We install automated warehouses and look after the trucks at our customers' sites. We need a driverless pallet stacker that fetches pallets from the floor and sets them into racking, at 200 trucks a year.

1. Carry 1,400 kg with its centre 600 mm from the fork heels.
2. Enter 800 x 1,200 mm pallets at their 800 mm end. Each has two openings, 227 mm wide and 100 mm high, beside a 145 mm middle runner. Pallets stand close together, and one stands on the floor under each rack place.
3. Raise the top of the forks to at least 2,700 mm.
4. Laden, travel at 1.1 m/s or more and lift at 0.10 m/s or more.
5. Stay within 2,650 mm long and 1,050 mm wide. Height: 2,700 mm lowered, 4,100 mm raised.
6. Weigh under 1,100 kg empty, for our customers' goods lifts.
7. Work indoors on dry concrete with falls up to 2% and steps up to 5 mm at joints.
8. Run 10 hours of mixed work on one charge, at 24 V. The battery must come out without a crane.
9. Find its way without reflectors or floor markings.
10. Meet ISO 3691-4 for driverless trucks, with emergency stops in reach from both sides and from the end away from the forks.
11. Let one person on foot drive, steer and lift by hand. The hand control must take a 500 N push at its grips.
12. Let our fitters reach the electrics and hydraulics with hand tools.

This is a mid-priced product: cost matters, but a stopped truck costs our customers more.

The maker is a truck builder with sheet, plate, welding, machining and coating shops. It buys castings, forgings, mouldings, extrusions, gears, heat treatment, circuit boards and standard truck components from outside.

---

**What the load asks for**

The load case is 1,400 kg at 600 mm from the heels, at full height. I add one of my own: the same load 100 mm off centre. With the forks 400 mm apart, one fork then takes 0.5 + 100/400 = 75%.

**Legs inside the pallet**

A counterbalanced truck needs no legs. With forks of 1,150 mm, its body can be 1,500 mm long. If its front axle is 150 mm behind the heels and its mass sits mid-body, 600 mm behind that axle, it needs 1,400 x 750 / 600 = 1,750 kg merely to balance. The limit is 1,100 kg. Legs astride the pallet fail because the neighbouring pallets leave no room.

So two legs lie under the forks and enter the openings with them, also those of the pallet under a rack place. The fork top is at 92 mm lowered, 8 mm below the pallet's deck. The load centre lies 93 mm inside the bogie pins, so the load always stands between the wheels.

Each leg is a solid S355 bar, 108 x 60 mm. I estimate 12 kN on one leg with the load off centre. At the mast's rear screw hole that gives 12 kN x 772 mm / 55.8 cm³ = 166 MPa, about half of yield. A tube of the same outside size with a 6 mm wall would reach 260 MPa. One roller would carry 1,220 kg, so two rock on one pin and take 610 kg each of the 850 they are specified for.

**A drive wheel that keeps its grip**

One wheel drives and steers, with a caster 295 mm to each side. Rigid casters could lift it off the floor at any bump, so they are sprung: 950 N each, plus 113 N per mm. They rise 6 mm and then meet a stop, which makes them firm corners when the truck leans.

- Traction: 5 N m x 28 x 0.9 = 126 N m, or 1.1 kN at the 230 mm tyre. At 2,300 kg laden, 2% rolling resistance and a 2% fall take 0.9 kN.
- Brake: 16 N m x 28 = 448 N m, or 3.9 kN at the tyre. The fall asks for 0.45 kN.
- Steering: 1.27 N m x 215 x 0.85 = 232 N m. Turning on the spot under an estimated 5.4 kN takes at most 0.7 x 5.4 kN x 42 mm = 160 N m.

Motor, gearbox and slewing ring hang on one plate. The wheel presses that plate up against the drive deck, so the screws don't carry the truck's weight.

**A mast in two stages**

A single stage would need its upper rollers at 3,200 mm, above the lowered limit. Two stages with leaf chains give the forks twice the 1,455 mm ram stroke, up to 3,002 mm.

One central ram would lift the chain sheaves through a lever of 244 mm in the crosshead. Two rams in line with the uprights cut that to 64 mm. They lift twice the load and carriage plus the inner mast: (2 x 1,530 + 170) kg x 9.81 m/s² = 31.7 kN. Two 40 mm rams need 12.6 MPa of the 16 available, and 3.7 of the 5 litres of oil.

The load's moment, the carriage's weight and the offset between rams and sheaves come to 12.4 kN m. Over guide rollers 440 mm apart, that is 14 kN on each with the load central. Off centre it is up to 28 x (0.5 + 100 / 700) = 18 kN, for which rollers and tracks have yet to be checked. Bronze side pads take the sideways play.

The forks are bent 6.35 mm plate with ribs inside, and with heel plates that pass through the back plate. Web plates and roller plates back the heels, so the 25 mm back plate doesn't take the fork's moment alone.

**Seeing, stopping and driving by hand**

A lidar above the mast reads the building itself. A scanner under the nose and one at each rear corner watch for people, backed by a bumper edge. Stops and bumper open two cut-off paths: the main contactor, and safe torque off with the contacts for brake, pump and lowering valve.

A pendant would let the driver stand in the truck's path, so hand control is a tiller. It swivels 60° each way and steers by wire, 3° of wheel for 2° of tiller. A gas spring raises it when let go, and outside its driving band the brake is on.

**What 200 a year pays for**

Steel sheet and plate are laser cut, bent and welded, and uprights are sawn from rolled channel. This needs no part-specific dies and leaves holes free to change. The large covers are vacuum-formed ABS, because injection moulds of that size would not pay back. They need draft, 1.5° on the hood. The small tiller foot cover is moulded and the tiller arm is sand cast in aluminium. Wheels, gearbox, motors, cylinders, power unit, battery and electronics are bought.

**Cables that move**

The carriage's loom runs in an energy chain over its own sheave. Four looms climb the right cylinder to the control box. Tiller leads take a loose turn round the post. Hoses are DN6. The dry site allows a vented box.

**Assembly and service**

1. Weld the chassis, then fit bogies, casters and the bench-built drive unit.
2. Slide the carriage into the inner mast from below, and lower that into the outer mast. Set the whole on the legs and shim it between the side plates.
3. Fit hydraulics, the ready-wired panel and the battery.
4. Fit nose, covers, tiller and control box.

With the tiller held down, out of its way, the hood lifts off once three screws and the isolator knob are out. The power cables stay put, because the isolator hangs on its own bracket. The 58 kg battery slides out sideways onto a trolley.

**Check against the brief**

The model below still lacks the sensor called for in point 10. That, the reach of the front stop button, the steps in point 7 and the supplier's word on the rollers in point 1 hold up its release.

1. Load: to be tested. On a level floor, wheels, legs and rams are within their limits by calculation, but the fork root welds and the notches of the legs' tapped holes need a fatigue test, and the mast's guide rollers and tracks a check at 18 kN. On a 2% side fall the off-centre load, raised 3 m and with its middle taken 0.6 m above the forks, shifts 72 mm and adds 1,400 x 72 / 400 / 2 = 126 kg per roller. The truck, its centre an estimated 1.3 m up, adds 900 x 26 / 400 / 2 = 29 kg. These 765 kg would overload rollers for 650 kg by 18%. With a tenth over them for the estimates, the rollers are specified for 850 kg at 80 x 80 mm, as no larger ones fit; a supplier has to confirm that.
2. Pallet entry: to be tested. The forks fit, with 8 mm over them and just under 10 mm outside them, but the truck must steer itself that accurately.
3. Lift height: met, 3,002 mm. The tips droop an estimated 33 mm under full load.
4. Travel: met, 640°/s on a 115 mm radius is 1.28 m/s. Lift: 0.116 m/s, but 1.84 kW at the rams from a 2.2 kW motor leaves little for losses. To be tested.
5. Size: met with the tiller upright: 2,376 mm long, 915 wide, 2,409 high lowered and 3,700 raised. Length and width are missed in hand driving: with the tiller right down the truck is about 2,880 mm long, and swung fully aside the tiller reaches over 750 mm from the centreline. I ask the buyer: must these limits hold in hand driving too?
6. Mass: about 900 kg, to be weighed.
7. Falls: tipping is estimated at a 3.8% side slope with the load high and 100 mm off centre. To be tested. Steps: the casters allow 5 mm, but a start against such a step is missed. If both casters stand on such a step, they rise 5 of their 6 mm, and the drive wheel keeps about 5.4 - 2 x 5 x 0.113 = 4.3 kN. Casters that stop at 4 mm would unload it, and the only brake is on that wheel. The price is that the truck leans 2 / 295 = 0.7% further; with the shorter travel it would tip at 4.5%. A thinner caster shim goes in before the drive tyre has worn by 1 mm. Pushing two load rollers up the step takes 2 x 3.8 kN x 19.4 / 35 = 4.2 kN, and the drive peaks at 310 N m / 115 mm = 2.7 kN. Momentum should carry a moving truck over, which is to be tested; for a start, drive and grip must grow, or the buyer must agree to no stops there.
8. Ten hours: to be tested. 24 V x 180 Ah allows 432 W on average, and electronics and brake take about 165 W of it. Battery removal: met, its 58 kg slide out 165 mm above the floor, unlifted.
9. Navigation: to be tested on site.
10. ISO 3691-4: missed at one gap under the forks; the rest is to be assessed. There are three stop buttons, one on each side and one on the face. The side ones are in reach, 70 mm inside the truck's width. The face's lies about 660 mm behind the bumper's front: its reach from there isn't shown, and failing a trial, a further button must go on the nose. The corner scanners look out under the forks, and their fields only cross 510 mm behind the body. A person in that gap goes unseen as the forks come down: a further safety sensor must watch it and stop them. Its place and its muting for pallets have to be worked out. Speed is held to 0.3 m/s with the forks under 200 or over 500 mm.
11. Hand driving: met, the tiller steers and its head has throttles and buttons to lift and lower. The 500 N push: to be tested on the cast arm; the tiller's stops see about 35 MPa.
12. Access: met under the hood, in the control box and, with the battery out, at the cylinders' hose ends. These lie under the battery floor, and through a closed floor they would be reached only from below, with the truck jacked up. So that nobody works under it, the floor has an opening 90 mm wide over each hose end, in which a spanner swings 45° each way, and one beside the clip that holds the left cylinder's hose. That clip screws on from above, and the slides lie clear of all three openings. If the 90 mm of floor before a hose end carried the whole battery alone, it would see 570 N x 178 mm / 1.36 cm³ = 75 MPa. The chassis can spare the cut metal too: with the drive end's 7.3 kN all on one caster, the leg on that side would take 9 kN x 429 mm / 65.5 cm³ = 59 MPa without the floor's help.

Cost: not costed. Stopped time: not shown; the lives of rollers, tyres, chains and pump have to be worked out.

design.py (build123d, millimetres) builds the pieces and their assembly, and ends with product, the parts list, where each made piece names the folder of its shop programs. Its other words: bodies: what moves as one, the first standing still; joins: how the copies of a body hold; joints: a tree, each at 0 in the pose drawn; stops: copies that meet at the end of a range; loops: pins that close a linkage; couples: gears, screws, belts and cables; rolls: how it runs on the floor; springs: their two ends; cables: drawn only; order: each copy with the way it comes from, and how far; show: about six seconds of the product at work; along: threaded on before the wire is fixed; carries: the load of its use; yearly: how many are made in a year; spec: the ratings, loads, sizes and flows of such a product; drives: what moves each axis; tools: tool points with their payload. Part 1 of 6:

FILE: design.py
"""Autonomous pallet stacker, 1,400 kg. The tiller end is -y, the forks are +y; y = 0 is the rear edge of the body."""

import functools
import math

from build123d import *


# Stock thicknesses
T2, T3, T5, T6, T8, T10, T13, T16, T19, T25 = 1.9, 3.04, 4.76, 6.35, 7.94, 9.53, 12.7, 15.88, 19.05, 25.4
PITCH = {3: 0.5, 4: 0.7, 5: 0.8, 6: 1, 8: 1.25, 10: 1.5, 12: 1.75, 16: 2, 18: 1}  # metric threads; M18 is the fine one of barrel sensors

SEAT_47, SEAT_62 = (47 - 0.014) / 2, (62 - 0.014) / 2  # radii of the seats, N7, for bearings 6204, and for 6206 and 6305

# Hood and battery lid
HOOD_HALF, HOOD_REAR, HOOD_FOOT, HOOD_FRONT, HOOD_WALL, HOOD_DRAFT = 379, -385, 285, -848, 3, 1.5
HOOD_ROWS = [  # lobe y, z; side y, z; channel y, z; width of the corner; sections to the next row
    (HOOD_FRONT, 255, -640, 255, -716, 255, 165, 4),
    (HOOD_FRONT, 315, -640, 315, -716, 315, 165, 4),
    (HOOD_FRONT, 366, -640, 366, -716, 368, 165, 4),
    (-790, 388, -598, 394, -656, 380, 120, 3),
    (-786, 425, -590, 428, -654, 420, 110, 9),
    (-776, 620, -578, 615, -649, 620, 110, 12),
    (-755, 760, -562, 750, -632, 750, 105, 6),
    (-728, 835, -545, 815, -612, 830, 95, 5),
    (-675, 888, -515, 858, -592, 885, 80, 4),
    (-610, 910, -480, 878, -570, 915, 60, 3),
    (-540, 918, -440, 887, -540, 918, 42, 5),
    (-350, 923, -350, 892, -350, 923, 32, 0)]
CHANNEL_TOP, CHANNEL_FLOOR = 136, 112  # half widths of the tiller's channel
HOOD_NOTCH, CHANNEL_PLATE_Y = (92, 392), -665  # behind the turret, so that the hood lifts off past the tiller's foot
DASH_Y, DASH_Z, DASH_BLEND, KEY_X, GAUGE_X = -700, 738, 25, -252, -200
DASH_RECESS, LOBE_RECESS = (-322, -60, 684, 792), (90, 292, 330, 800)
ISOLATOR_Y, HOOD_TOP, SEAT_GAP, SEAM = -490, 919.3, 0.1, 0.5  # SEAM: under the trimmed foot of a cover
HOOD_SCREWS, LOBE_DEPTH = [(-185, 315), (185, 315)], 15
HOOD_TOP_SCREW, HOOD_TOP_LEAN, HOOD_BUSH = (-583.3, 897.5), 53, 7  # y, z at the top of the channel
ISOLATOR_HOLE, ISOLATOR_STROKE, ISOLATOR_PITCH, KNOB_RISE = 38, 8, 54, 13.5
BRACKET_TOP, BRACKET_HALF, BRACKET_WAY, BRACKET_SCREWS = 909, 75, (36, 886), [(-56, 844), (56, 844)]  # carries the isolator under the hood
LID_REAR, LID_FOOT, LID_EDGE, LID_NOTCH = -44, 790, 30, (342, -112)
LID_TOP = [(-420, 922), (-330, 922, 250), (0, 854)]
LID_SCREW = (-290, 876)
BUSH_D, BUSH_FLANGE, BUSH_HOLE = 9, (14, 1), 9.2  # steel bushes take the screws' force off the plastic

# Side covers and deck cover
COVER_X, COVER_DEPTH, COVER_WALL, COVER_DRAFT, COVER_EDGE = 381, 24, 3, 14, 12
COVER_OUTLINE = [(10, 110, 30), (10, 793, 25), (-455, 904, 110), (-505, 600, 900), (-524, 110, 30)]
WINDOW = (-363, -36, 747)
FLUTE, FLUTE_R, FLUTE_DEPTH = ((-467, 665), (-480, 500)), 14, 3  # formed in the front band
COVER_SCREWS = [(-22, 768), (-20, 200)]
BAND_SCREWS = [(-466, 168), (-466, 194)]
FLOOR_TOP, NOSE_PILLAR = 152, 55
DECK_Z, DECK_REAR, DECK_WALL, DECK_DRAFT, DECK_EDGE = FLOOR_TOP + NOSE_PILLAR + T3, -528, 3, 10, 13
DECK_PLAN = (402, -905, 40, 520, 170, 30)  # half width, front, half of the flat, front radius, corner radius, sweep
COLLAR_R, COLLAR_TOP, COLLAR_BACK = 103, 376, -722
DECK_OPENING = [(335, DECK_REAR + 20, 0), (335, -780, 130), (130, -780, 12), (130, COLLAR_BACK, 12), (56, COLLAR_BACK, 10), (56, -846, 45)]
DECK_SCREWS = [(-155, -808), (155, -808)]

# Chassis
FLOOR_Z, SHELF_Z = FLOOR_TOP - T10, FLOOR_TOP - T6
SKIRT_PLAN, SKIRT_REAR = (395, -850, 90, 300, 200, 45), 10
SKIRT_HEM = [(SKIRT_REAR, 80), (-40, 55), (-240, 38), (-380, 20), (-540, 20), (-630, 42)]
SKIRT_IN, SKIRT_HOLE = SKIRT_PLAN[0] - T5, (-439, 49)
SKIRT_ROOM = 1  # at each end of the battery floor, which is welded to the bulkheads alone
RAIL_PLAN, RAIL_Z, RAIL_WAY, BUMPER_D = (434, -1038, 60, 340, 290, 45), 124, (-40, 135), 23
BAND_PLAN, BAND_REAR = (COVER_X + COVER_DEPTH + T3, -1024, 73, 290, 290, 45), -452
NOSE_SCREWS, HATCH_SCREWS = [(-345, -825), (-235, -900), (235, -900), (345, -825)], [(-135, -950), (135, -950)]
LAMP_Z, LAMP_SCREWS = 178, [(x, z) for x in (-64, 64) for z in (163, 194)]
SCANNER_Y, SCANNER_PITCH = -940, 60
CORNER_Y, CORNER_Z, CORNER_SIZE, CORNER_WINDOW = 82, 61, (80, 101, 60), (17, 33)  # a scanner behind the end of the bumper
CORNER_SCREWS, CORNER_LID_SCREWS = [(0, 65), (0, 87)], [(-13, 90), (13, 90)]
SIDE_X, SIDE_Y, BAY_Y = 362, (-482, -46), (-350, -126)
FRONT_WALL_Y, REAR_WALL_Y, WALL_FOOT = -368, -112, 60  # rear faces of the bulkheads
DRIVE_BAY_Y, FRONT_WALL_TOP, REAR_WALL_TOP = FRONT_WALL_Y - T8, 855, 760
SADDLE_Z, SADDLE_SCREW_Y = (195, 768), (-58, -88)
BATTERY_Z, SLIDE_Y, SLIDE_SCREW_X = (FLOOR_TOP + T13, 640), (-315, -190), (-300, 0, 300)
PORT_HATCH, CLIP_HATCH = (45, -166), (16, 114, -290, -215)  # openings in the battery floor: over each hose end, its half width and front edge; beside the hose clip
SLIDE_W, SLIDE_SINK = 38.1, 15.44  # the heads of ISO 10642 M6 lie 1 under the face
DOOR_OUTLINE = [(-358, 158, 6), (-99, 158, 6), (-99, 700, 30), (-145, 758, 20), (-235, 678, 60), (-358, 678, 6)]
SOCKET, SOCKET_D, SOCKET_L = (-238, 580), 42, 24  # the socket's back is a plug, which goes straight into the battery's port
SOCKET_PINS, SOCKET_PIN_L = [(-9, 10), (9, 8)], 18  # off the middle, diameter: unlike pins, so that it fits one way only
SOCKET_SCREWS = [(SOCKET[0] + y, SOCKET[1] + z) for y in (-40, 40) for z in (-42, 42)]

# Legs and load rollers
FORK_X, LEG_Z, LEG_H, LEG_W = 200, 18, 60.325, 107.95  # a leg fills the room between a fork's heels, and yields 1 mm to 2.7 kN at its rollers
LEG_TOP, LEG_HALF = LEG_Z + LEG_H, LEG_W / 2
LEG_END, CHEEK_Y = 750, (700, 947)
BOGIE_Y, ROLLER_PITCH, ROLLER_D, ROLLER_W, AXLE_D = 858, 106, 80, 80, 20  # two rollers rock on one pin
ROLLER_Y, ROLLER_SHIM = (BOGIE_Y - ROLLER_PITCH / 2, BOGIE_Y + ROLLER_PITCH / 2), 2
ROCKER_X, ROCKER_H, ROCKER_BORE = ROLLER_W / 2 + ROLLER_SHIM, 44, 24
BOGIE_STOP_AT, BOGIE_STOP_D, BOGIE_STOP_L, BOGIE_PLAY = 27, 8, 24, 2
SPRING_PIN_D, SPRING_PIN_L = 6, 50  # ISO 8752, through the outer cheek and the bogie's pin

# Mast, lowered
CHANNEL_W, CHANNEL_H, CHANNEL_WALL = 101.6, 44.45, 12.7  # rolled mast profile, its tracks masked from the paint; drawn as a plain channel
MAST_X, INNER_X, MAST_FRONT, MAST_TOP = 380, 331, -40, 2095
MAST_Y, MAST_REAR, MAST_Z = MAST_FRONT + CHANNEL_W / 2, MAST_FRONT + CHANNEL_W, LEG_TOP + T19
MAST_SCREWS = [(s * FORK_X, y) for s in (-1, 1) for y in (-78, 86)]
INNER_Z, INNER_TOP, STROKE, RAISED = 106, 2100, 1455, 105
INNER_FOOT_X, INNER_FOOT_H = INNER_X - CHANNEL_H, 152.4  # a bar between the tips of the front flanges, out of the carriage's way
GUIDE_D, GUIDE_W, GUIDE_BORE, RACE_W = 75.8, 28, 35, 23  # the rollers come in steps of 0.3, and are picked to suit the track
STUB_COLLAR, STUB_SPIGOT, STUB_END, GUIDE_GROOVE = 5.5, 25, 33, (33, 1.6)  # the groove is for a circlip DIN 471 35
PAD_D, PAD_L, PAD_SEAT, PAD_PLAY = 24, 12, 11, 0.2  # a screw behind each side pad sets it to the web, 2 either way
PAD_FACE = MAST_X - CHANNEL_WALL - INNER_X - PAD_PLAY
GUIDE_Z = (160, 600)  # of the inner mast and of the carriage; at rated load a roller bears 14 kN, 720 MPa on its track
SPINE_W, SPINE_Z = 31.75, (330, INNER_TOP - 30)  # a bar on the rear flange nearly doubles the stiffness of an inner upright
RAM_HEAD_D, RAM_HEAD_L, PORT_D, PORT_L, ADAPTOR_L = 46, 40, 13.157, 12, 42  # ports G1/4
RAM_X, RAM_Y, RAM_D, BARREL_D, BARREL_TOP, PORT_Z = 308, -80, 40, 55, 1935, 124
CHAIN_X, CHAIN_W, CHAIN_H, CHAIN_PITCH, CHAIN_PIN, CHAIN_LINKS = 244, 26, 18, 19.05, 7.94, 96  # leaf chain BL634
LOOM_X, LOOM_W, LOOM_H, LOOM_PITCH, LOOM_LINKS = 120, 38, 20, 30, (66, 9)  # links of the standing run, and of the carriage's end
SHEAVE_Y, SHEAVE_D, SHEAVE_RIM, SHEAVE_W, SHEAVE_PIN, SHEAVE_RISE = -15, 88, 110, 48, 25, 62
SHEAVE_X, CHAIN_TREAD, LOOM_TREAD = (-CHAIN_X, LOOM_X, CHAIN_X), CHAIN_W + 4, LOOM_W + 2
SHEAVE_SPAN, LUG_TOP = SHEAVE_W + 4 + 2 * T13, (34, SHEAVE_RISE + 34)  # over both lugs; a lug's upper corner
KEEPER, KEEPER_PITCH, KEEPER_SIDES = (60, 20, 5), 36, (-1, -1, 1)  # axle holders DIN 15058, over the pins, away from their load
KEEPER_SLOT, PIN_COLLAR = (KEEPER[2] + 0.4, 4), 6  # the slot's width and depth, and what stands beyond it
LOOM_SHEAVE_D = SHEAVE_D + CHAIN_H - LOOM_H
CHAIN_FRONT, CHAIN_REAR = (SHEAVE_Y + s * (SHEAVE_D + CHAIN_H) / 2 for s in (-1, 1))
ANCHOR_Z, ANCHOR_SHANK, ANCHOR_RISE = 204, 125, 97  # the chain's first pin; its anchor is screwed into the mast base, and the chain is set at the hanger
TIE_Z, TIE_Y, TIE_TOP, TIE_WAY_Y, GUSSET_WAY, POST_WAY_Z, POST_WAY_D = 1830, -150, 1960, -105, (-125, 1905), 1915, 18
STRAP_Z, STRAP_SCREWS = (1462, 1582), [(-98, 1493), (-98, 1548)]
LIMIT_Z, POST_W, POST_WALL, POST_Z = 2078, 50.8, 3, (1840, 2305)  # at travel height the lidar looks over the sheaves
LIDAR_Y, LIDAR_PITCH = TIE_Y - T8 - POST_W / 2, 76
SPOT, SPOT_TILT, RADIO, REEL = (120, 1885), 18, (-318, 1868), (-110, -100)  # the spot meets the floor 5 m ahead of the bumper
REEL_PITCH, REEL_H, WIRE_EYE_H = 74, 92, 14
# The obstacle camera looks down past the control box, and sees the floor from the bumper on
CAMERA_Z, CAMERA_TILT, CAMERA_AT, CAMERA_PITCH, CAMERA_WAY_Z = 2110, 45, 62, 80, 2215

# Carriage and forks, lowered
PLATE_X, BACK_Y, BACK_HALF, BACK_Z = 282, 140, 398, (34, 352)
PLATE_Z = (119, INNER_TOP - STROKE - 10)  # clears the crosshead at full stroke
HEEL_Y, FORK_L, FORK_W, FORK_H, FORK_TOP, FORK_BEND = BACK_Y + T25, 1150, 180, 58, 92, 14.5
FORK_WINDOW, RIB_H = (895, 1105, 110), 34.925
FORK_BEVEL = 5  # the heel end is bevelled at 45 degrees and welded right through
HANGER_Z, TIP_SENSOR_Z = 300, 58
HANGER_REEL, HANGER_WAYS = (REEL[0], 45), [(LOOM_X, CHAIN_REAR), (-35, 45)]  # a second draw wire, from the carriage to the crosshead
HEEL_L, NOTCH_TOP = 400, LEG_TOP + 2.5  # plates in each fork pass through the back plate
HEEL_X = FORK_W / 2 - T6 - T13
# Behind each fork, a web plate and the foot of a roller plate take its moment, and a yoke bar joins the two over the notch
BRACE_X, BRACE_Y, BRACE_REAR, BRACE_KNEE, BRACE_SNIPE = FORK_X - HEEL_X, BACK_Y - T25, 70, (103, 135), 10  # under the knee, they pass the mast base
YOKE_Z, YOKE_H = NOTCH_TOP + 6, 50.8
PALLET_SENSOR, PALLET_SINK = (-80, FORK_TOP + 25), 10  # faces the deck boards of a pallet, on the floor or on the forks
FORK_CAMERA, JUNCTION = (0, 85), (70, 145)

# Drive unit
STEER_Y, MOUNT_Z, WHEEL_D, WHEEL_W, HUB_D = -545, 337.5, 230, 85, 198
MOUNT_X, MOUNT_HALF, WEB_X, WEB_Y = (-165, 205), 155, 216, -702
MOUNT_SCREWS = [(x, y) for x in (-147.5, 20, 187.5) for y in (-137.5, 0, 137.5) if (x, y) != (20, 0)]
MODULE, BACKLASH, RING_TEETH, PINION_TEETH, REDUCER_RATIO = 2, 0.12, 123, 20, 35
PINION_ANGLE, GEAR_CENTRES = 7.5 * 360 / RING_TEETH, MODULE * (RING_TEETH + PINION_TEETH) / 2
PLATE_Z0 = MOUNT_Z - T16
SLEW_D, SLEW_RACE, SLEW_BORE, SLEW_H, SLEW_STEP, SLEW_PCD, TURRET_PCD = 236, 186, 130, 20, 4, 214, 160
RING_TOP, RING_W, RING_BORE, RING_PILOT, RING_FILLET = PLATE_Z0 - SLEW_H - SLEW_STEP, 22, 100, SLEW_BORE - 0.06, 0.8
RING_Z, FLANGE_Z, FLANGE_H = RING_TOP - RING_W, PLATE_Z0 - 2, 20
MOTOR_Z, MOTOR_W, MOTOR_H, MOTOR_PCD, BRAKE_H = FLANGE_Z + FLANGE_H, 130, 141, 145, 55
REDUCER_H, REDUCER_PCD, SERVO_W, SERVO_H, SERVO_PCD = 100, 88, 60, 100, 70
HELICAL_RATIO, BEVEL_RATIO, LAYSHAFT_X, HUB_PCD, HUB_FACE = 3.5, 8, 66, 74, 30
SLEW_PILOT, REDUCER_PILOT, ENCODER_PILOT, ZERO_ANGLE, ZERO_R = 196, 50, 36, 160, 140  # the three pilots are bored in one set-up
REDUCER_D, REDUCER_FLANGE, REDUCER_NOSE, REDUCER_SHAFT, BRAKE_D, BRAKE_PCD = 76, 100, 48, 25, 130, 112
GUARD_PILLAR, GUARD_HALF, GUARD_HOLE, GEARBOX_TOP_D = 70, 206, 261, 240
GUARD_Z, GUARD_SCREWS = PLATE_Z0 - GUARD_PILLAR - T2, [(x, y) for x in (-147.5, 187.5) for y in (-95, 95)]
CASTER_X, CASTER_Y, CASTER_D, CASTER_TRAIL, CASTER_PITCH = 295, STEER_Y, 100, 35, 72
CASTER_PLATE, CASTER_SHIM = CASTER_PITCH + 26, 2.28
CASTER_TOP = FLOOR_Z - CASTER_SHIM
# A caster's wheel trails on an arm. Two die springs press it down with 950 N, and 113 N more for each mm; the drive wheel keeps the rest of the weight.
# When the truck leans, the arm meets its stop and the caster is a rigid corner: with 1,400 kg at 3 m the truck stands on a side slope of 5.3%.
CASTER_PIVOT, CASTER_PEG, CASTER_PEG_D, CASTER_PLAY, CASTER_CROWN = (-32, -80), 30, 10, 1.8, -26  # from the plate's face
CASTER_SPRING_X, CASTER_SPRING, CASTER_SEAT, CASTER_BIAS = 39.5, (25, 12.5), -86, 1.72  # the stop holes are turned, so that a wheel drops 2 and rises 6

# Tiller
TILLER_Y, PIVOT_Y, PIVOT_Z, PIVOT_D, PIVOT_L, TILLER_DROP = -765, -803, 478, 16, 111, 80
STEER_SWING, TILLER_SWING = 90, 60  # the lowered arm clears the hood's lobes; the wheel follows it by wire, 3 degrees for 2
POST_D, POST_TOP, POST_PCD, FOOT_Z, FOOT_PCD = 82.55, 392, 66, 396, 46
SHAFT_HEAD_D, SHAFT_END, TOP_BEARING_Z, DOWEL_Z, DOWEL_D, DOWEL_L, DOWEL_TIP = 60, -22, 202, 230, 12, 32, 41  # from the post's underside
CHEEK_X, FOOT_BACK = 43.5, -716.5
TAIL_L, TAIL_W, DRAG_L = 62, 37, 22  # two tails back the pivot's bushes and meet the stops
CLIP_X, CLIP_GROOVE = CHEEK_X + T8 + 0.1, (12, 1.35)  # DIN 6799 12
ROOT_W, ROOT_D, ROOT_WALL, ROOT_R, ROOT_Z = 82.55, 53.975, 5, 8, (438, 642)
ROOT_SCREW_Z, ROOT_SLOT = (552, 628), (12, 48, 26)
CAM_R, DRIVING_BAND = 56.5, (12, 70)  # above and below this band the truck brakes
ARM_ROWS = [(PIVOT_Y, ROOT_Z[1], 0), (-799, 705, 6), (-786, 785, 13), (-758, 875, 17), (-728, 965, 18)]  # y, z, lean
ARM_W, ARM_D, ARM_BORE, ARM_SPIGOT, SPIGOT_BORE = 82, 54, (60, 31), 100, (58, 18)
HEAD_HALF, HEAD_D, GRIP_AT, GRIP_D, HEAD_SPIGOT = 206, 54, 264, 34, 36
HEAD_SEAT, HEAD_SEAT_D, HEAD_THREAD = 25, 14, 18  # the head's screws: their spot faces, from the middle of the arm, and their depth in the head
FOOT_COVER_PROFILE = [(0, 400), (84, 400), (79.5, 555, 300), (64, 640, 60), (36, 661, 30), (0, 661)]  # radius, z
FOOT_COVER_Y, FOOT_COVER_SCREWS = -750, [(430, 83.1), (500, 81.1)]  # z, and the cover's radius there
FOOT_WINDOW_HALF, FOOT_WINDOW_LEAN = PIVOT_L / 2 + 2, 3  # at the pivot; the edges lean, so that the mould shuts off along them
SPRING_LOW, SPRING_HIGH, LUG_X = (-766, 447), (-738, 636), 5  # 24 N m against the lowered arm's 20, so that it rises when let go

# Control box
BOX_HALF, BOX_Z, BOX_Y, BOX_R = 352, (1415, 1805), (-358, -125), 25
BOX_FLOOR, CLINCH_HOLE = BOX_Y[1] - T5, 8.7  # the inside of its back; the hole for a clinch nut M6
EAR_Y, EAR_TOP, EAR_SCREWS = -44, 1755, [(-58, 1454), (-58, 1716)]
FACE_Y, FACE_KNEE = BOX_Y[0] - T3 - T2, 1450
SCREEN_Z, SCREEN_GLASS, SCREEN_BEZEL, SCREEN_BODY = 1633, (232, 174), (288, 226), (250, 190)
BUTTON_Z, BUTTON_X, STOP_X, PANEL_HOLE, GAUGE_D = 1478, (-94, -41, 12), 76, 22.5, 49.5  # IEC 60947-5-1, 22 mm
LATCH_X, LATCH_Z, LIGHT_Z, LIGHT_HALF = 297, 1594, 1787, 218
SOUNDER, SIDE_STOP, ANTENNA, GLAND = (-228, 1706), (-232, 1534), (310, -235), (262, -170)
VENT_Y, VENT_Z, VENT_PITCH, VENTS = (-122, -78), 1487, 13, 16

# Electrics and hydraulics; units on flanges as x, z of the middle, width, height, depth
COMPUTER, SAFETY, NETWORK, CONVERTER = (-165, 1685, 210, 140, 70), (60, 1690, 110, 110, 90), (205, 1690, 60, 110, 80), (-190, 1510, 130, 80, 45)
BOARD_AT, BOARD_SIZE, BOARD_RISE = (60, 1520), (130, 90), 10
BOARD_PLUGS = {"supply": (-42, -36), "buttons": (-8, -36), "can": (-42, 36), "left sounder": (-20, 36), "right sounder": (2, 36), "light bar": (22, 36), "spot": (42, 36)}
DRIVER, STEER_DRIVER, CONTACTOR, FUSES = (-240, 730, 170, 150, 70), (-240, 540, 150, 110, 50), (-60, 740, 60, 70, 60), (65, 730, 80, 120, 35)
SAFE_IO, TERMINALS = (-97, 545, 76, 130, 36), (15, 545, 90, 70, 36)
BOX_UNITS, DRIVE_UNITS = (COMPUTER, SAFETY, NETWORK, CONVERTER), (DRIVER, STEER_DRIVER, CONTACTOR, FUSES, SAFE_IO, TERMINALS)
PANEL_X, PANEL_Z = (-348, 125), (460, 830)
PANEL_SCREWS = [(x, z) for x in (-330, 90) for z in (475, 640)]
PUMP_X, PUMP_Y, PUMP_Z = 268, -465, 600
FILLER, FILLER_D, FILLER_H, FILLER_THREAD = (74, -111), 22, 70, 12  # a neck in the tank's corner lifts the cap above the hoses
HOSE_D, HOSE_WAY_D, FLOOR_WAY_D, TIE_WAY_D, GUSSET_WAY_D, HANGER_WAY_D = 12, 30, 36, 36, 24, 20

# Cable clamps, each held by M5 screws; their ways are place and diameter
CLAMP_T, CLAMP_RISE, CLAMP_MARGIN = 14, 8, 14  # thickness under the screws; a cable over the face; a screw from the nearest way
POWER_WINDOW, POWER_FRAME = (140, 215, 770, 830), (128, 227, 758, 842)  # in the front bulkhead, and the split frame that covers it
POWER_WAYS = {"plus": (158, 790, 14), "drive minus": (195, 814, 11), "pump minus": (195, 786, 11), "bus": (176, 800, 5)}
POWER_SCREWS = [(x, z) for x in (134, 221) for z in (764, 836)]
MAST_LOOM_D, LOOM_LANES, LOOM_CLAMP_SCREWS = 8, (20, 10, 0, -10, -20), [(-28, -23), (28, -23)]
FRONT_CLAMP, REAR_CLAMP = (0, FRONT_WALL_TOP + 11), (255, REAR_WALL_TOP + 11)  # they hold the looms clear of the bulkheads' edges
LOOM_CLIP_X, LOOM_CLIP_Z = LOOM_LANES[3], (210, 735)  # of the carriage's loom, on the rear bulkhead
TIE_ANGLES, TIE_LEVELS, GLAND_PITCH = (235, 218, 201, 184), (950, 1065, 1180), 10  # four looms lie on the right cylinder
LEAD_WAYS = [(36 - 8 * k, 6 if k < 3 else 4) for k in range(10)]  # the leads from nose and tiller
LEAD_X, LEAD_CLAMP_Y, LEAD_CLAMP_Z, CROSS_HOSE_Y = -292, -615, 250, -255
CORNER_LEAD_D, CORNER_LEAD_OFF, CLIP_WALL = 4, 17, 1.2  # the corner scanners' leads run that far outside the skirt, in clips welded under the shelf

# ---------------------------------------------------------------- sketching
CUT = Mode.SUBTRACT
UP = (Align.CENTER, Align.CENTER, Align.MIN)


def turn_at(points, k):
    """Directions into and out of corner k, and the angle that it turns to the left."""
    a, b, c = (Vector(*points[i % len(points)][:2]) for i in (k - 1, k, k + 1))
    into, out = (b - a).normalized(), (c - b).normalized()
    return into, out, math.atan2(into.cross(out).Z, into.dot(out))


def run(points, closed=False):
    """Lines and arcs through corners (x, y) or (x, y, radius)."""
    edges, ends = [], []
    for k, (x, y, *radius) in enumerate(points):
        a = b = corner = Vector(x, y)
        if radius and radius[0] > 0:
            into, out, angle = turn_at(points, k)
            leg = radius[0] * math.tan(abs(angle) / 2)
            a, b = corner - into * leg, corner + out * leg
            edges.append(Edge.make_tangent_arc(a, into, b))
        ends.append((a, b))
    pairs = zip(ends, ends[1:] + ends[:closed])
    return edges + [Edge.make_line(p[1], q[0]) for p, q in pairs if (p[1] - q[0]).length > 1e-6]


def inset(points, by, closed=False):
    """The same run of corners, moved to its left."""
    moved = []
    for k, (x, y, *radius) in enumerate(points):
        into, out, angle = turn_at(points, k)
        if not closed and k in (0, len(points) - 1):
            into = out = out if k == 0 else into
            angle = 0
        way = (into + out).normalized() * (by / math.cos(angle / 2))
        moved.append((x - way.Y, y + way.X, *(r - by * math.copysign(1, angle) for r in radius)))
    return moved


def face(points):
    flat = Face(Wire(run(points, True)))
    return flat if flat.normal_at().Z > 0 else -flat


def outline(points, mode=Mode.ADD):
    add(face(points), mode=mode)


def strip(points, thickness):
    """Section of a bent sheet, which lies to the left of the corners."""
    return face(points + inset(points, thickness)[::-1])


def oblong(x0, x1, y0, y1, r=0, mode=Mode.ADD):
    outline([(x0, y0, r), (x1, y0, r), (x1, y1, r), (x0, y1, r)], mode)


def holes(spots, d):
    with Locations(*spots):
        Circle(d / 2, mode=CUT)


def block(x0, x1, y0, y1, z0, z1, mode=Mode.ADD):
    with Locations((x0, y0, z0)):
        Box(x1 - x0, y1 - y0, z1 - z0, align=Align.MIN, mode=mode)


def rod(start, way, d, length, mode=Mode.ADD):
    with Locations(Plane(start, z_dir=way)):
        Cylinder(d / 2, length, align=UP, mode=mode)


def bore(start, way, d, length):
    rod(start, way, d, length, CUT)


def lathe(points, mode=Mode.ADD):
    """Revolves corners (radius, z) about z."""
    revolve(Plane.XZ * face(points), Axis.Z, mode=mode)


def both(*spots):
    """The spots and their mirror images, with the first coordinate negated."""
    return [(s * x, *rest) for s in (-1, 1) for x, *rest in spots]


def grid(dx, dy, x=0, y=0):
    return [(x + i * dx / 2, y + j * dy / 2) for i in (-1, 1) for j in (-1, 1)]


def polar(r, angle):
    return r * math.cos(math.radians(angle)), r * math.sin(math.radians(angle))


def circle_of(d, count, first=0):
    return [polar(d / 2, first + 360 * k / count) for k in range(count)]


def nose(half, front, flat, r_front, r_corner, sweep, rear):
    """Plan of a nose, from its left rear end round to its right."""
    x = flat + r_front * math.tan(math.radians(sweep / 2))
    corner = front + (half - x) * math.tan(math.radians(sweep))
    return [(-half, rear), (-half, corner, r_corner), (-x, front, r_front), (x, front, r_front), (half, corner, r_corner), (half, rear)]


def mirrored(points):
    """A right half, and its left half after it."""
    return points + [(-x, *rest) for x, *rest in points[::-1]]


def teeth(count):
    """Involute teeth of 20 degrees, the first on +x."""
    pitch = MODULE * count / 2
    base, root, tip = pitch * math.cos(math.radians(20)), pitch - 1.25 * MODULE, pitch + MODULE
    roll = lambda r: math.tan(a := math.acos(min(base / r, 1))) - a
    half = lambda r: math.degrees((math.pi * MODULE / 2 - BACKLASH) / (2 * pitch) + roll(pitch) - roll(r))
    start = max(base, root)
    radii = [start + (tip - start) * (k / 4) ** 1.5 for k in range(5)]
    edges, step = [], 360 / count
    for k in range(count):
        for side in (-1, 1):
            edges.append(Edge.make_spline([polar(r, k * step + side * half(r)) for r in radii]))
            if start > root:
                edges.append(Edge.make_line(*(polar(r, k * step + side * half(start)) for r in (root, start))))
        edges.append(Edge.make_three_point_arc(*(polar(tip, k * step + s * half(tip)) for s in (-1, 0, 1))))
        edges.append(Edge.make_three_point_arc(*(polar(root, (k + 0.5) * step + s * (step / 2 - half(start))) for s in (-1, 0, 1))))
    flat = Face(Wire(edges))
    return flat if flat.normal_at().Z > 0 else -flat


# ---------------------------------------------------------------- sculpted covers
def between(keys, steps):
    """Points along the keys, steps[k] of them from key k to the next."""
    return [a + (b - a) * (i / n) for a, b, n in zip(keys, keys[1:], steps) for i in range(n)] + [keys[-1]]


def blended(net):
    """Rounds the creases of a net of sections, along them and across them."""
    ease = lambda line: [line[0], *((a + b * 2 + c) / 4 for a, b, c in zip(line, line[1:], line[2:])), line[-1]]
    return [list(row) for row in zip(*map(ease, zip(*map(ease, net))))]


def lofted(net, wall=0):
    """The solid through a net of sections; with a wall, the room inside it."""
    sections, last, n = [], len(net) - 1, len(net[0])
    for i, row in enumerate(net):
        points = []
        for j, point in enumerate(row):
            along = row[min(j + 1, n - 1)] - row[max(j - 1, 0)]
            across = net[min(i + 1, last)][j] - net[max(i - 1, 0)][j]
            points.append(point - along.cross(across).normalized() * wall)
        if i in (0, last):
            end = Plane(row[0], z_dir=(row[n // 3] - row[0]).cross(row[2 * n // 3] - row[0]))
            depth = sum((p - end.origin).dot(end.z_dir) for p in points) / n
            points = [p - end.z_dir * ((p - end.origin).dot(end.z_dir) - depth) for p in points]
        curve = Edge.make_spline(points, parameters=list(range(n)))
        stations = [points[round(k * (n - 1) / 10)] for k in range(11)]
        sections.append(Wire([*(curve.trim(a, b) for a, b in zip(stations, stations[1:])), Edge.make_line(points[-1], points[0])]))
    return Solid.make_loft(sections)


def sunk(x, z, x0, x1, z0, z1, r, edge):
    """1 on the floor of a recess with round corners, falling to 0 over its edge."""
    dx, dz = max(x0 + r - x, x - x1 + r, 0), max(z0 + r - z, z - z1 + r, 0)
    return min(max(1 - (math.hypot(dx, dz) - r) / edge, 0), 1)


# ---------------------------------------------------------------- covers
def hood_half(y):
    return HOOD_HALF + (y - HOOD_REAR) * math.tan(math.radians(HOOD_DRAFT))


@functools.cache
def hood_net():
    low, rear = HOOD_ROWS[0][1], HOOD_ROWS[-1][0]
    bend = [(c ** 0.85, s ** 0.85) for c, s in (polar(1, a) for a in (0, 6, 15, 25, 35, 45, 55, 65, 75, 84, 90))]
    rows = []
    for lobe_y, lobe_z, side_y, side_z, channel_y, channel_z, corner, _ in HOOD_ROWS:
        side, hub = Vector(hood_half(side_y), side_y, side_z), Vector(hood_half(rear), rear, low)
        arc = [Vector(side.X - corner * (1 - c), side_y + (lobe_y - side_y) * s, side_z + (lobe_z - side_z) * s) for c, s in bend]
        channel = [Vector(CHANNEL_TOP, lobe_y, lobe_z), Vector(CHANNEL_FLOOR, channel_y, channel_z), Vector(0, channel_y, channel_z)]
        right = between([hub + (side - hub) * 0.06, hub + (side - hub) * 0.88, *arc, *channel], [3, 2, *[1] * 10, 9, 7, 6])
        rows.append([Vector(-p.X, p.Y, p.Z) for p in right] + right[-2::-1])
    net = [list(row) for row in zip(*(between(column, [row[-1] for row in HOOD_ROWS]) for column in zip(*rows)))]
    for row in net:
        for k, p in enumerate(row):
            proud = DASH_Y - p.Y
            dash = max(proud, max(DASH_BLEND + min(proud, DASH_BLEND), 0) ** 2 / (4 * DASH_BLEND)) * sunk(p.X, p.Z, *DASH_RECESS, 50, 22)
            lobe = LOBE_DEPTH * sunk(p.X, p.Z, *LOBE_RECESS, 60, 10) * (p.Z > 390) * (p.X > CHANNEL_FLOOR)
            row[k] = p + Vector(0, dash + lobe, 0)
    return blended(net)


@functools.cache
def hood_body(wall=0):
    return lofted(hood_net(), wall)


HOOD_SEAT = Plane((0, *HOOD_TOP_SCREW), x_dir=(1, 0, 0), z_dir=(0, *polar(1, 90 + HOOD_TOP_LEAN)))


def make_hood():
    with BuildPart() as p:
        add(hood_body())
        block(-500, 500, -1000, HOOD_REAR, HOOD_FOOT + SEAM, 1000, Mode.INTERSECT)
        add(hood_body(HOOD_WALL), mode=CUT)
        with BuildSketch(Plane.XZ.offset(-CHANNEL_PLATE_Y - 30)):
            oblong(-HOOD_NOTCH[0], HOOD_NOTCH[0], HOOD_FOOT - 20, HOOD_NOTCH[1], 10)
        extrude(amount=100, mode=CUT)
        bore((KEY_X, DASH_Y - 10, DASH_Z), (0, 1, 0), PANEL_HOLE, 20)
        bore((GAUGE_X, DASH_Y - 10, DASH_Z), (0, 1, 0), 50, 20)
        bore((0, ISOLATOR_Y, HOOD_TOP - 10), (0, 0, 1), ISOLATOR_HOLE, 20)
        bore(HOOD_SEAT.origin, -HOOD_SEAT.z_dir, BUSH_HOLE, 10)
        for x, z in HOOD_SCREWS:
            bore((x, HOOD_FRONT - 5, z), (0, 1, 0), BUSH_HOLE, 15)
    return p.part


def lid_body(wall=0):
    """Runs on past the lid's trimmed ends and foot."""
    low = LID_FOOT - 15 - wall
    top = inset(LID_TOP, -wall)
    lean = math.tan(math.radians(HOOD_DRAFT))
    with BuildPart() as p:
        extrude(Plane.YZ * face([(top[0][0], low), (top[-1][0], low), *top[::-1]]), HOOD_HALF + 10, both=True)
        sides = both((HOOD_HALF - wall + (LID_FOOT - low) * lean, low), (HOOD_HALF - wall - 200 * lean, LID_FOOT + 200))
        extrude(Plane.XZ * face([sides[0], sides[2], sides[3], sides[1]]), 600, both=True, mode=Mode.INTERSECT)
        fillet([e for e in p.edges() if abs(e.center().X) > 300 and e.bounding_box().min.Z > LID_FOOT], LID_EDGE - wall)
    return p.part


def make_battery_lid():
    with BuildPart() as p:
        add(lid_body())
        block(-500, 500, HOOD_REAR + 1, LID_REAR, LID_FOOT, 1000, Mode.INTERSECT)
        add(lid_body(HOOD_WALL), mode=CUT)
        with BuildSketch(Plane.XY.offset(LID_FOOT)):
            oblong(-LID_NOTCH[0], LID_NOTCH[0], LID_NOTCH[1], 0, 10)
        extrude(amount=200, mode=CUT)
        bore((-400, *LID_SCREW), (1, 0, 0), BUSH_HOLE, 800)
    return p.part


def drafted(corners, z0, z1, draft, edge, wall):
    """A drafted pad with a round top edge, run on below z0; with a wall, the room inside it."""
    slope, past = math.radians(draft), 5 + wall
    with BuildPart() as p:
        levels = [(z, wall / math.cos(slope) + (z - z0) * math.tan(slope)) for z in (z0 - past, z1 - wall)]
        loft([Pos(0, 0, z) * face(inset(corners, by, True)) for z, by in levels], ruled=True)
        fillet(p.edges().group_by(Axis.Z)[-1], edge - wall)
    return p.part


def cover_body(wall=0):
    """A side cover lies with the truck's y along x and its z along y."""
    with BuildPart() as p:
        add(drafted(COVER_OUTLINE, 0, COVER_DEPTH, COVER_DRAFT, COVER_EDGE, wall))
        upper, lower = (Vector(*end, COVER_DEPTH - FLUTE_DEPTH + FLUTE_R) for end in FLUTE)
        r, length = FLUTE_R + wall, (lower - upper).length
        section = face([(0, -r), (r, -r, r), (r, length + r, r), (0, length + r)])
        add(Plane(upper, x_dir=(0, 0, 1), z_dir=lower - upper) * revolve(Plane.XZ * section, Axis.Z, mode=Mode.PRIVATE), mode=CUT)
    return p.part


@functools.cache
def make_right_cover():
    with BuildPart() as p:
        add(cover_body())
        block(-600, 100, FLOOR_TOP + 1, 1000, 0, 100, Mode.INTERSECT)
        add(cover_body(COVER_WALL), mode=CUT)
        with BuildSketch():
            oblong(WINDOW[0], WINDOW[1], 100, WINDOW[2], 6)
            with Locations(*COVER_SCREWS):
                Circle(BUSH_HOLE / 2)
            with Locations(*BAND_SCREWS):
                Circle(3.3)
        extrude(amount=50, mode=CUT)
    return p.part


def make_left_cover():
    with BuildPart() as p:
        add(mirror(make_right_cover(), Plane.XY, mode=Mode.PRIVATE))
    return p.part


def deck_body(wall=0):
    with BuildPart() as p:
        add(drafted([(x, y, *(r or [40])) for x, y, *r in nose(*DECK_PLAN, DECK_REAR + 60)], DECK_Z, HOOD_FOOT, DECK_DRAFT, DECK_EDGE, wall))
        r, top = COLLAR_R - wall, COLLAR_TOP - wall
        collar = [(0, HOOD_FOOT - 20), (r + 14 + wall, HOOD_FOOT - 20), (r + 14 + wall, HOOD_FOOT - wall), (r + 4, HOOD_FOOT - wall, 10 + wall), (r, top, 12 - wall),
                  (0, top)]
        add(Pos(0, TILLER_Y, 0) * revolve(Plane.XZ * face(collar), Axis.Z, mode=Mode.PRIVATE))
    return p.part


def make_deck_cover():
    with BuildPart() as p:
        add(deck_body())
        block(-500, 500, -1000, DECK_REAR, DECK_Z + SEAM, 1000, Mode.INTERSECT)
        add(deck_body(DECK_WALL), mode=CUT)
        with BuildSketch(Plane.XY.offset(DECK_Z)):
            outline(mirrored(DECK_OPENING))
            with Locations(*DECK_SCREWS):
                Circle(BUSH_HOLE / 2)
        extrude(amount=200, mode=CUT)
    return p.part


def make_dash_plate():
    with BuildPart() as p:
        with BuildSketch():
            outline([(-292, DASH_Z - 28, 26), (-160, DASH_Z - 37, 16), (-160, DASH_Z + 35, 24), (-292, DASH_Z + 30, 26)])
            holes([(KEY_X, DASH_Z)], PANEL_HOLE)
            holes([(GAUGE_X, DASH_Z)], GAUGE_D + 0.5)
        extrude(amount=T2)
    return p.part


TAB = HOOD_SEAT.offset(-HOOD_BUSH)
TAB_ROOT, TAB_END = (TAB.origin + TAB.y_dir * reach for reach in ((BRACKET_TOP - TAB.origin.Z) / TAB.y_dir.Z, -14))
BRACKET_RUN = [(DRIVE_BAY_Y, PANEL_Z[1] + 3), (DRIVE_BAY_Y, BRACKET_TOP, 10), (TAB_ROOT.Y, BRACKET_TOP, 10), (TAB_END.Y, TAB_END.Z)]
ISOLATOR_SCREWS = grid(ISOLATOR_PITCH, 0, 0, ISOLATOR_Y)[::2]


def make_isolator_bracket():
    """Its section lies in the truck's y and z; its axis z is the truck's x. The tab at its front takes the hood's top screw."""
    half, top = BRACKET_WAY
    with BuildPart() as p:
        extrude(strip(BRACKET_RUN, T5), BRACKET_HALF, both=True)
        with BuildSketch(Plane.YZ.offset(DRIVE_BAY_Y)):  # way for the looms
            oblong(PANEL_Z[1] - 20, top, -half, half, 10)
        extrude(amount=-T5, mode=CUT)
        for x, z in BRACKET_SCREWS:
            bore((DRIVE_BAY_Y, z, x), (-1, 0, 0), 6.6, T5)
        for (x, y), d in (((0, ISOLATOR_Y), 24), *((spot, 6.6) for spot in ISOLATOR_SCREWS)):
            bore((y, BRACKET_TOP, x), (0, -1, 0), d, T5)
        bore((TAB.origin.Y, TAB.origin.Z, 0), (-TAB.z_dir.Y, -TAB.z_dir.Z, 0), 6, T5)
    return p.part


def make_battery_door():
    with BuildPart() as p:
        with BuildSketch():
            outline(DOOR_OUTLINE)
            holes(SOCKET_SCREWS, 6.6)
            holes([SOCKET], SOCKET_D + 2)
        extrude(amount=T3)
    return p.part


# ---------------------------------------------------------------- chassis
def bar(width, height, length):
    with BuildPart() as p:
        with BuildSketch():
            Rectangle(width, height)
        extrude(amount=length)
    return p.part


def make_leg():
    with BuildPart() as p:
        add(bar(LEG_W, LEG_H, LEG_END - FRONT_WALL_Y))
        for y in sorted({y for _, y in MAST_SCREWS}):
            blind_thread((0, LEG_H / 2, LEG_END - y), (0, -1, 0), 16, 34)
    return p.part


def blind_thread(start, way, d, depth):
    """A blind tapped hole; the core drill runs on below it."""
    core = d - PITCH[d]
    bore(start, way, d, depth)
    add(Plane(start, z_dir=way) * revolve(Plane.XZ * face([(0, 0), (core / 2, 0), (core / 2, depth + 3 * PITCH[d]), (0, depth + 3 * PITCH[d] + 0.3 * core)]), Axis.Z,
        mode=Mode.PRIVATE), mode=CUT)


def make_leg_cheek():
    with BuildPart() as p:
        with BuildSketch():
            outline([(CHEEK_Y[0], LEG_Z - 4), (CHEEK_Y[1], LEG_Z - 4, 30), (CHEEK_Y[1], LEG_TOP, 30), (CHEEK_Y[0], LEG_TOP)])
            holes([(BOGIE_Y, ROLLER_D / 2)], AXLE_D)
            holes([(BOGIE_Y + BOGIE_STOP_AT, ROLLER_D / 2)], BOGIE_STOP_D)
        extrude(amount=T13)
        bore((BOGIE_Y, 0, T13 / 2), (0, 1, 0), SPRING_PIN_D, LEG_TOP)
    return p.part


ROCKER_AXLES = both((ROLLER_PITCH / 2, 0))


def make_rocker():
    """The bogie's pin is its origin."""
    with BuildPart() as p:
        with BuildSketch():
            RectangleRounded(ROLLER_PITCH + ROCKER_H, ROCKER_H, 16)
            holes(ROCKER_AXLES, AXLE_D)
            holes([(0, 0)], ROCKER_BORE)
            holes([(BOGIE_STOP_AT, 0)], BOGIE_STOP_D + 2 * BOGIE_PLAY)
        extrude(amount=T10)
        for x, _ in ROCKER_AXLES:
            bore((x, 0, T10 / 2), (0, 1, 0), 5, ROCKER_H)
    return p.part


def make_rocker_bush():
    r, inside = ROCKER_BORE / 2 + 0.02, AXLE_D / 2 + 0.02
    with BuildPart() as p:
        lathe([(inside, 2), (14, 2), (14, 0), (r, 0), (r, -9.5), (r - 0.5, -10), (inside, -10)])
    return p.part


def pin(d, length, lead=1):
    with BuildPart() as p:
        lathe([(0, 0), (d / 2 - lead, 0), (d / 2, lead), (d / 2, length - lead), (d / 2 - lead, length), (0, length)])
    return p.part


def ring(outside, inside, height):
    with BuildPart() as p:
        with BuildSketch():
            Circle(outside / 2)
            Circle(inside / 2, mode=CUT)
        extrude(amount=height)
    return p.part


def make_bogie_pin():
    """Its outer end, with the hole for the spring pin, is z = 0."""
    with BuildPart() as p:
        add(pin(AXLE_D - 0.02, 2 * (LEG_HALF + T13)))
        bore((0, -AXLE_D, T13 / 2), (0, 1, 0), SPRING_PIN_D, 2 * AXLE_D)
    return p.part


def make_spring_pin():
    """As it sits in its hole."""
    r, half = SPRING_PIN_D / 2 + 0.02, SPRING_PIN_L / 2
    with BuildPart() as p:
        lathe([(q, z) for z, q in mirrored([(half, r - 1.2), (half, r - 0.4), (half - 1.2, r)])])
        block(0, r, -0.25, 0.25, -half, half, CUT)
    return p.part


def make_roller_axle():
    return pin(AXLE_D - 0.02, 2 * (ROCKER_X + T10))


def make_roller_sleeve():
    return ring(27, AXLE_D + 0.5, ROLLER_W - 2 * 14)


def make_load_roller():
    r, half = ROLLER_D / 2, ROLLER_W / 2
    with BuildPart() as p:
        lathe([(q, z, *edge) for z, q, *edge in mirrored([(half - 14, 21), (half - 14, SEAT_47), (half, SEAT_47), (half, r, 3)])])
    return p.part


LOOM_WAY, HOSE_WAY = [(0, MAST_LOOM_D)], [(0, HOSE_D)]


def clamp_screws(ways, x=0, y=0):
    """One on each side of a clamp's ways."""
    return shifted(both((ways[0][0] + CLAMP_MARGIN, 0)), (x, y))


def wall_outline(top):
    return mirrored([(SKIRT_IN, WALL_FOOT), (SKIRT_IN, FLOOR_TOP), (SIDE_X, FLOOR_TOP), (SIDE_X, top, 0)])


def make_front_bulkhead():
    with BuildPart() as p:
        with BuildSketch():
            outline(wall_outline(FRONT_WALL_TOP))
            oblong(-270, 270, LEG_Z + 4, WALL_FOOT + 1)
            holes(PANEL_SCREWS + BRACKET_SCREWS, 6)
            holes(grid(80, 0, PUMP_X, PUMP_Z)[::2], 11)
            holes([(x, PORT_Z) for x in HOSE_X], HOSE_WAY_D)
            oblong(*POWER_WINDOW, 20, CUT)
            holes(POWER_SCREWS + shifted(LOOM_CLAMP_SCREWS, FRONT_CLAMP) + clamp_screws(LEAD_WAYS, LEAD_X, LEAD_CLAMP_Z), 5)
        extrude(amount=T8)
    return p.part


def make_rear_bulkhead():
    with BuildPart() as p:
        with BuildSketch():
            outline(wall_outline(REAR_WALL_TOP))
            for x in (-FORK_X, FORK_X):
                oblong(x - LEG_HALF - 0.2, x + LEG_HALF + 0.2, 0, LEG_TOP, mode=CUT)
            holes(both((RAM_X, PORT_Z)), HOSE_WAY_D)
            oblong(-230, 230, 260, 660, 50, CUT)
            holes(shifted(LOOM_CLAMP_SCREWS, REAR_CLAMP) + [spot for z in LOOM_CLIP_Z for spot in clamp_screws(LOOM_WAY, LOOM_CLIP_X, z)], 5)
        extrude(amount=T8)
    return p.part


def make_battery_floor():
    with BuildPart() as p:
        with BuildSketch():
            oblong(SKIRT_ROOM - SKIRT_IN, SKIRT_IN - SKIRT_ROOM, FRONT_WALL_Y, REAR_WALL_Y - T8)
            holes([(x, y) for x in SLIDE_SCREW_X for y in SLIDE_Y], 6)
            holes([(0, CROSS_HOSE_Y + y) for y, _ in clamp_screws(HOSE_WAY)], 5.5)
            half, front_edge = PORT_HATCH
            for x in (-RAM_X, RAM_X):
                oblong(x - half, x + half, front_edge, REAR_WALL_Y + T8, 10, CUT)
            oblong(*CLIP_HATCH, 10, CUT)
        extrude(amount=T10)
    return p.part


def make_battery_slide():
    with BuildPart() as p:
        Box(2 * SIDE_X - 20, SLIDE_W, T13, align=UP)
        with Locations(*[(x, 0, T13) for x in SLIDE_SCREW_X]):
            CounterSinkHole(3.3, SLIDE_SINK / 2, counter_sink_angle=90)
    return p.part

CASTER_SCREWS = [spot for s in (-1, 1) for spot in grid(CASTER_PITCH, CASTER_PITCH, s * CASTER_X, CASTER_Y)]
POST_SCREWS = [(x, TILLER_Y + y) for x, y in circle_of(POST_PCD, 4, 45)]
HOSE_X, HOSE_Y, SHELF_WAY, SHELF_WAY_D = (RAM_X, RAM_X - 45), -437, (-85, -915), 30
FLOOR_WAYS = [(-105, TILLER_Y), *((x, HOSE_Y + 7) for x in HOSE_X)]


def make_drive_floor():
    with BuildPart() as p:
        with BuildSketch():
            outline(inset(nose(*SKIRT_PLAN, DRIVE_BAY_Y), T5))
            oblong(-WEB_X + 8, WEB_X - 6, WEB_Y - 3, DRIVE_BAY_Y - 10, 4, CUT)
            holes(CASTER_SCREWS, 8)
            holes(POST_SCREWS, 9)
            holes(DECK_SCREWS, 6)
            holes([(0, TILLER_Y)], 36)
            holes(FLOOR_WAYS, FLOOR_WAY_D)
            holes(clamp_screws(LEAD_WAYS, LEAD_X, LEAD_CLAMP_Y), 5)
        extrude(amount=T10)
    return p.part


def make_side_plate():
    front, rear = SIDE_Y
    with BuildPart() as p:
        with BuildSketch():
            outline([(front, FLOOR_TOP), (BAY_Y[0], FLOOR_TOP), (BAY_Y[0], 735, 15), (BAY_Y[1], 735, 15), (BAY_Y[1], FLOOR_TOP), (rear, FLOOR_TOP),
                     (rear, 815, 10), (-280, 890, 20), (-330, 890, 20), (-440, 825, 30), (front, 600, 100)])
            holes([(y, z) for y in SADDLE_SCREW_Y for z in SADDLE_Z], 13.5)
            holes([*BAND_SCREWS, LID_SCREW], 6)
        extrude(amount=T8)
    return p.part


def make_drive_web():
    with BuildPart() as p:
        with BuildSketch():
            oblong(WEB_Y, DRIVE_BAY_Y, FLOOR_TOP, MOUNT_Z)
            oblong(WEB_Y + 70, DRIVE_BAY_Y - 70, FLOOR_TOP + 35, GUARD_Z - 5, 25, CUT)
        extrude(amount=T8)
    return p.part


PINION_AT, ENCODER_AT, ZERO_AT = polar(GEAR_CENTRES, PINION_ANGLE), polar(GEAR_CENTRES, -PINION_ANGLE), polar(ZERO_R, ZERO_ANGLE)


def make_drive_deck():
    with BuildPart() as p:
        with BuildSketch():
            oblong(-WEB_X - T8 - 8, WEB_X + T8 + 8, WEB_Y - STEER_Y, DRIVE_BAY_Y - STEER_Y)
            holes(MOUNT_SCREWS, 13.5)
            for spot, d in (((0, 0), 234), (PINION_AT, REDUCER_FLANGE + 6), (ENCODER_AT, 72), (ZERO_AT, 52)):
                holes([spot], d)
        extrude(amount=T13)
    return p.part


def make_channel_plate():
    """Stands on the drive deck and closes the notch in the hood."""
    half, top = HOOD_NOTCH[0] - 2, HOOD_NOTCH[1] - 4
    with BuildPart() as p:
        with BuildSketch():
            outline(mirrored([(half, MOUNT_Z + T13), (half, top, 8)]))
        extrude(amount=T3)
    return p.part


def make_hood_bracket():
    z, front = HOOD_SCREWS[0][1], HOOD_FRONT + HOOD_WALL + 0.1
    with BuildPart() as p:
        with BuildSketch():
            outline([(WEB_Y, MOUNT_Z + T13), (-790, MOUNT_Z + T13, 20), (front, z + 11), (front, z - 11), (-800, z - 11, 20), (WEB_Y - 8, MOUNT_Z - 8), (WEB_Y, MOUNT_Z)])
        extrude(amount=T13)
        blind_thread((front, z, T13 / 2), (1, 0, 0), 6, 15)
    return p.part


SKIRT_RUN, RAIL_RUN, BAND_RUN = nose(*SKIRT_PLAN, SKIRT_REAR), nose(*RAIL_PLAN, SKIRT_REAR), nose(*BAND_PLAN, BAND_REAR)


def make_skirt():
    with BuildPart() as p:
        extrude(strip(SKIRT_RUN, T5), FLOOR_TOP)
        extrude(Plane.YZ * face([*SKIRT_HEM, (-900, SKIRT_HEM[-1][1]), (-900, -1), (SKIRT_REAR, -1)]), 500, both=True, mode=CUT)
        bore((-500, *SKIRT_HOLE), (1, 0, 0), 12, 1000)
    return p.part


SCANNER_SCREWS = grid(SCANNER_PITCH, SCANNER_PITCH, 0, SCANNER_Y)


def make_bumper_shelf():
    with BuildPart() as p:
        with BuildSketch():
            outline(inset(RAIL_RUN, T3) + SKIRT_RUN[::-1])
            holes(NOSE_SCREWS + HATCH_SCREWS, 6)
            holes(SCANNER_SCREWS, 5.5)
            holes([SHELF_WAY], SHELF_WAY_D)
        extrude(amount=T6)
    return p.part


def make_bumper_rail():
    with BuildPart() as p:
        extrude(strip(RAIL_RUN, T3), FLOOR_TOP - RAIL_Z)
        bore((RAIL_WAY[0], RAIL_PLAN[1], RAIL_WAY[1] - RAIL_Z), (0, 1, 0), 8, T3)
    return p.part


def make_bumper():
    high = FLOOR_TOP - RAIL_Z
    with BuildPart() as p:
        start = Plane((-RAIL_PLAN[0], SKIRT_REAR, 0), x_dir=(-1, 0, 0), z_dir=(0, 1, 0))
        sweep(start * face([(0, 0), (BUMPER_D, 0, 12), (BUMPER_D, high, 12), (0, high)]), Wire(run(RAIL_RUN)))
    return p.part


def make_nose_band():
    with BuildPart() as p:
        extrude(Pos(0, 0, FLOOR_TOP) * strip(BAND_RUN, T3), DECK_Z - FLOOR_TOP)
        for y, z in BAND_SCREWS:
            bore((-420, y, z), (1, 0, 0), 6.6, 840)
        with BuildSketch(Plane.XZ.offset(-BAND_PLAN[1] + 1)):
            outline(lens(0.4))
            with Locations(*LAMP_SCREWS):
                Circle(2.25)
        extrude(amount=-8, mode=CUT)
    return p.part


def lens(play=0):
    return inset([(-24, LAMP_Z - 19, 4), (24, LAMP_Z - 19, 4), (0, LAMP_Z + 30, 5)], -play, True)


def make_nose_deck():
    with BuildPart() as p:
        with BuildSketch():
            outline(inset(nose(*BAND_PLAN, DECK_REAR), T3) + inset(nose(*DECK_PLAN, DECK_REAR), 20)[::-1])
            holes(NOSE_SCREWS + HATCH_SCREWS, 6.6)
            oblong(-105, 105, -992, -922, 15, CUT)
        extrude(amount=T3)
    return p.part


def make_nose_hatch():
    with BuildPart() as p:
        with BuildSketch():
            outline(mirrored([(115, -1008, 150), (175, -985, 12), (175, -911, 10)]))
            holes(HATCH_SCREWS, 6.6)
        extrude(amount=T2)
    return p.part


def make_band_spacer():
    return ring(14, 6.6, COVER_X + COVER_DEPTH - COVER_WALL - SIDE_X - T8)


def make_cover_spacer():
    return ring(14, 6.6, COVER_X + COVER_DEPTH - COVER_WALL - MAST_X)


# ---------------------------------------------------------------- mast
def channel(length):
    """Stands on z, its back along x and its flanges toward +y."""
    half = CHANNEL_W / 2
    with BuildPart() as p:
        with BuildSketch():
            oblong(-half, half, 0, CHANNEL_H)
            oblong(-half + CHANNEL_WALL, half - CHANNEL_WALL, CHANNEL_WALL, CHANNEL_H + 1, mode=CUT)
        extrude(amount=length)
    return p.part


def outer_channel(side):
    with BuildPart() as p:
        add(channel(MAST_TOP - MAST_Z))
        for y, z in COVER_SCREWS:
            bore((side * (y - MAST_Y), 0, z - MAST_Z), (0, 1, 0), 6, CHANNEL_WALL)
        if side > 0:
            bore((0, 0, LIMIT_Z - MAST_Z), (0, 1, 0), 18, CHANNEL_WALL)
    return p.part


def make_right_upright():
    return outer_channel(1)


def make_left_upright():
    return outer_channel(-1)


def make_inner_upright():
    with BuildPart() as p:
        add(channel(INNER_TOP - INNER_Z))
        for z in GUIDE_Z:
            bore((0, 0, z - INNER_Z), (0, 1, 0), STUB_SPIGOT, CHANNEL_WALL)
    return p.part


def make_upright_spine():
    return bar(SPINE_W, T25, SPINE_Z[1] - SPINE_Z[0])


def make_mast_base():
    with BuildPart() as p:
        with BuildSketch():
            outline(mirrored([(MAST_X + 8, REAR_WALL_Y + 1, 5), (MAST_X + 8, MAST_REAR + 14, 8), (230, MAST_REAR + 14, 10), (220, 108, 10)]))
            holes(MAST_SCREWS, 17.5)
            holes(both((CHAIN_X, CHAIN_FRONT)), 16)
            holes(both((RAM_X, RAM_Y)), 13.5)
            holes(CHAIN_FOOT_SCREWS, 6)
        extrude(amount=T19)
    return p.part


CHAIN_FOOT_SCREWS, CHAIN_END_SCREWS = (grid(60, 0, LOOM_X, y)[::2] for y in (CHAIN_FRONT, CHAIN_REAR))


def make_mast_doubler():
    with BuildPart() as p:
        with BuildSketch():
            outline([(14, MAST_Z + 12), (MAST_REAR - 6, MAST_Z + 12), (MAST_REAR - 6, 770, 8), (14, 790, 8)])
        extrude(amount=T13)
    return p.part


def make_corner_bracket():
    """Welded to a doubler; carries a corner scanner."""
    spots = shifted(CORNER_SCREWS, (CORNER_Y, CORNER_Z))
    with BuildPart() as p:
        with BuildSketch():
            oblong(20, CORNER_Y + 30, spots[0][1] - 11, spots[1][1] + 11, 4)
            holes(spots, 5.5)
        extrude(amount=T5)
    return p.part


def make_mast_saddle():
    with BuildPart() as p:
        with BuildSketch():
            outline([(MAST_FRONT, -35), (MAST_FRONT, 35), (-106, 22, 8), (-106, -22, 8)])
            holes([(y, 0) for y in SADDLE_SCREW_Y], 12)
        extrude(amount=T19)
    return p.part


def make_saddle_shim():
    """Fills the gap that lets the mast slide in between the side plates; its gauge, 1.2 to 2.7, is picked at assembly."""
    with BuildPart() as p:
        with BuildSketch():
            oblong(SADDLE_SCREW_Y[1] - 16, SADDLE_SCREW_Y[0] + 12, -22, 22, 4)
            holes([(y, 0) for y in SADDLE_SCREW_Y], 14.5)
        extrude(amount=T2)
    return p.part
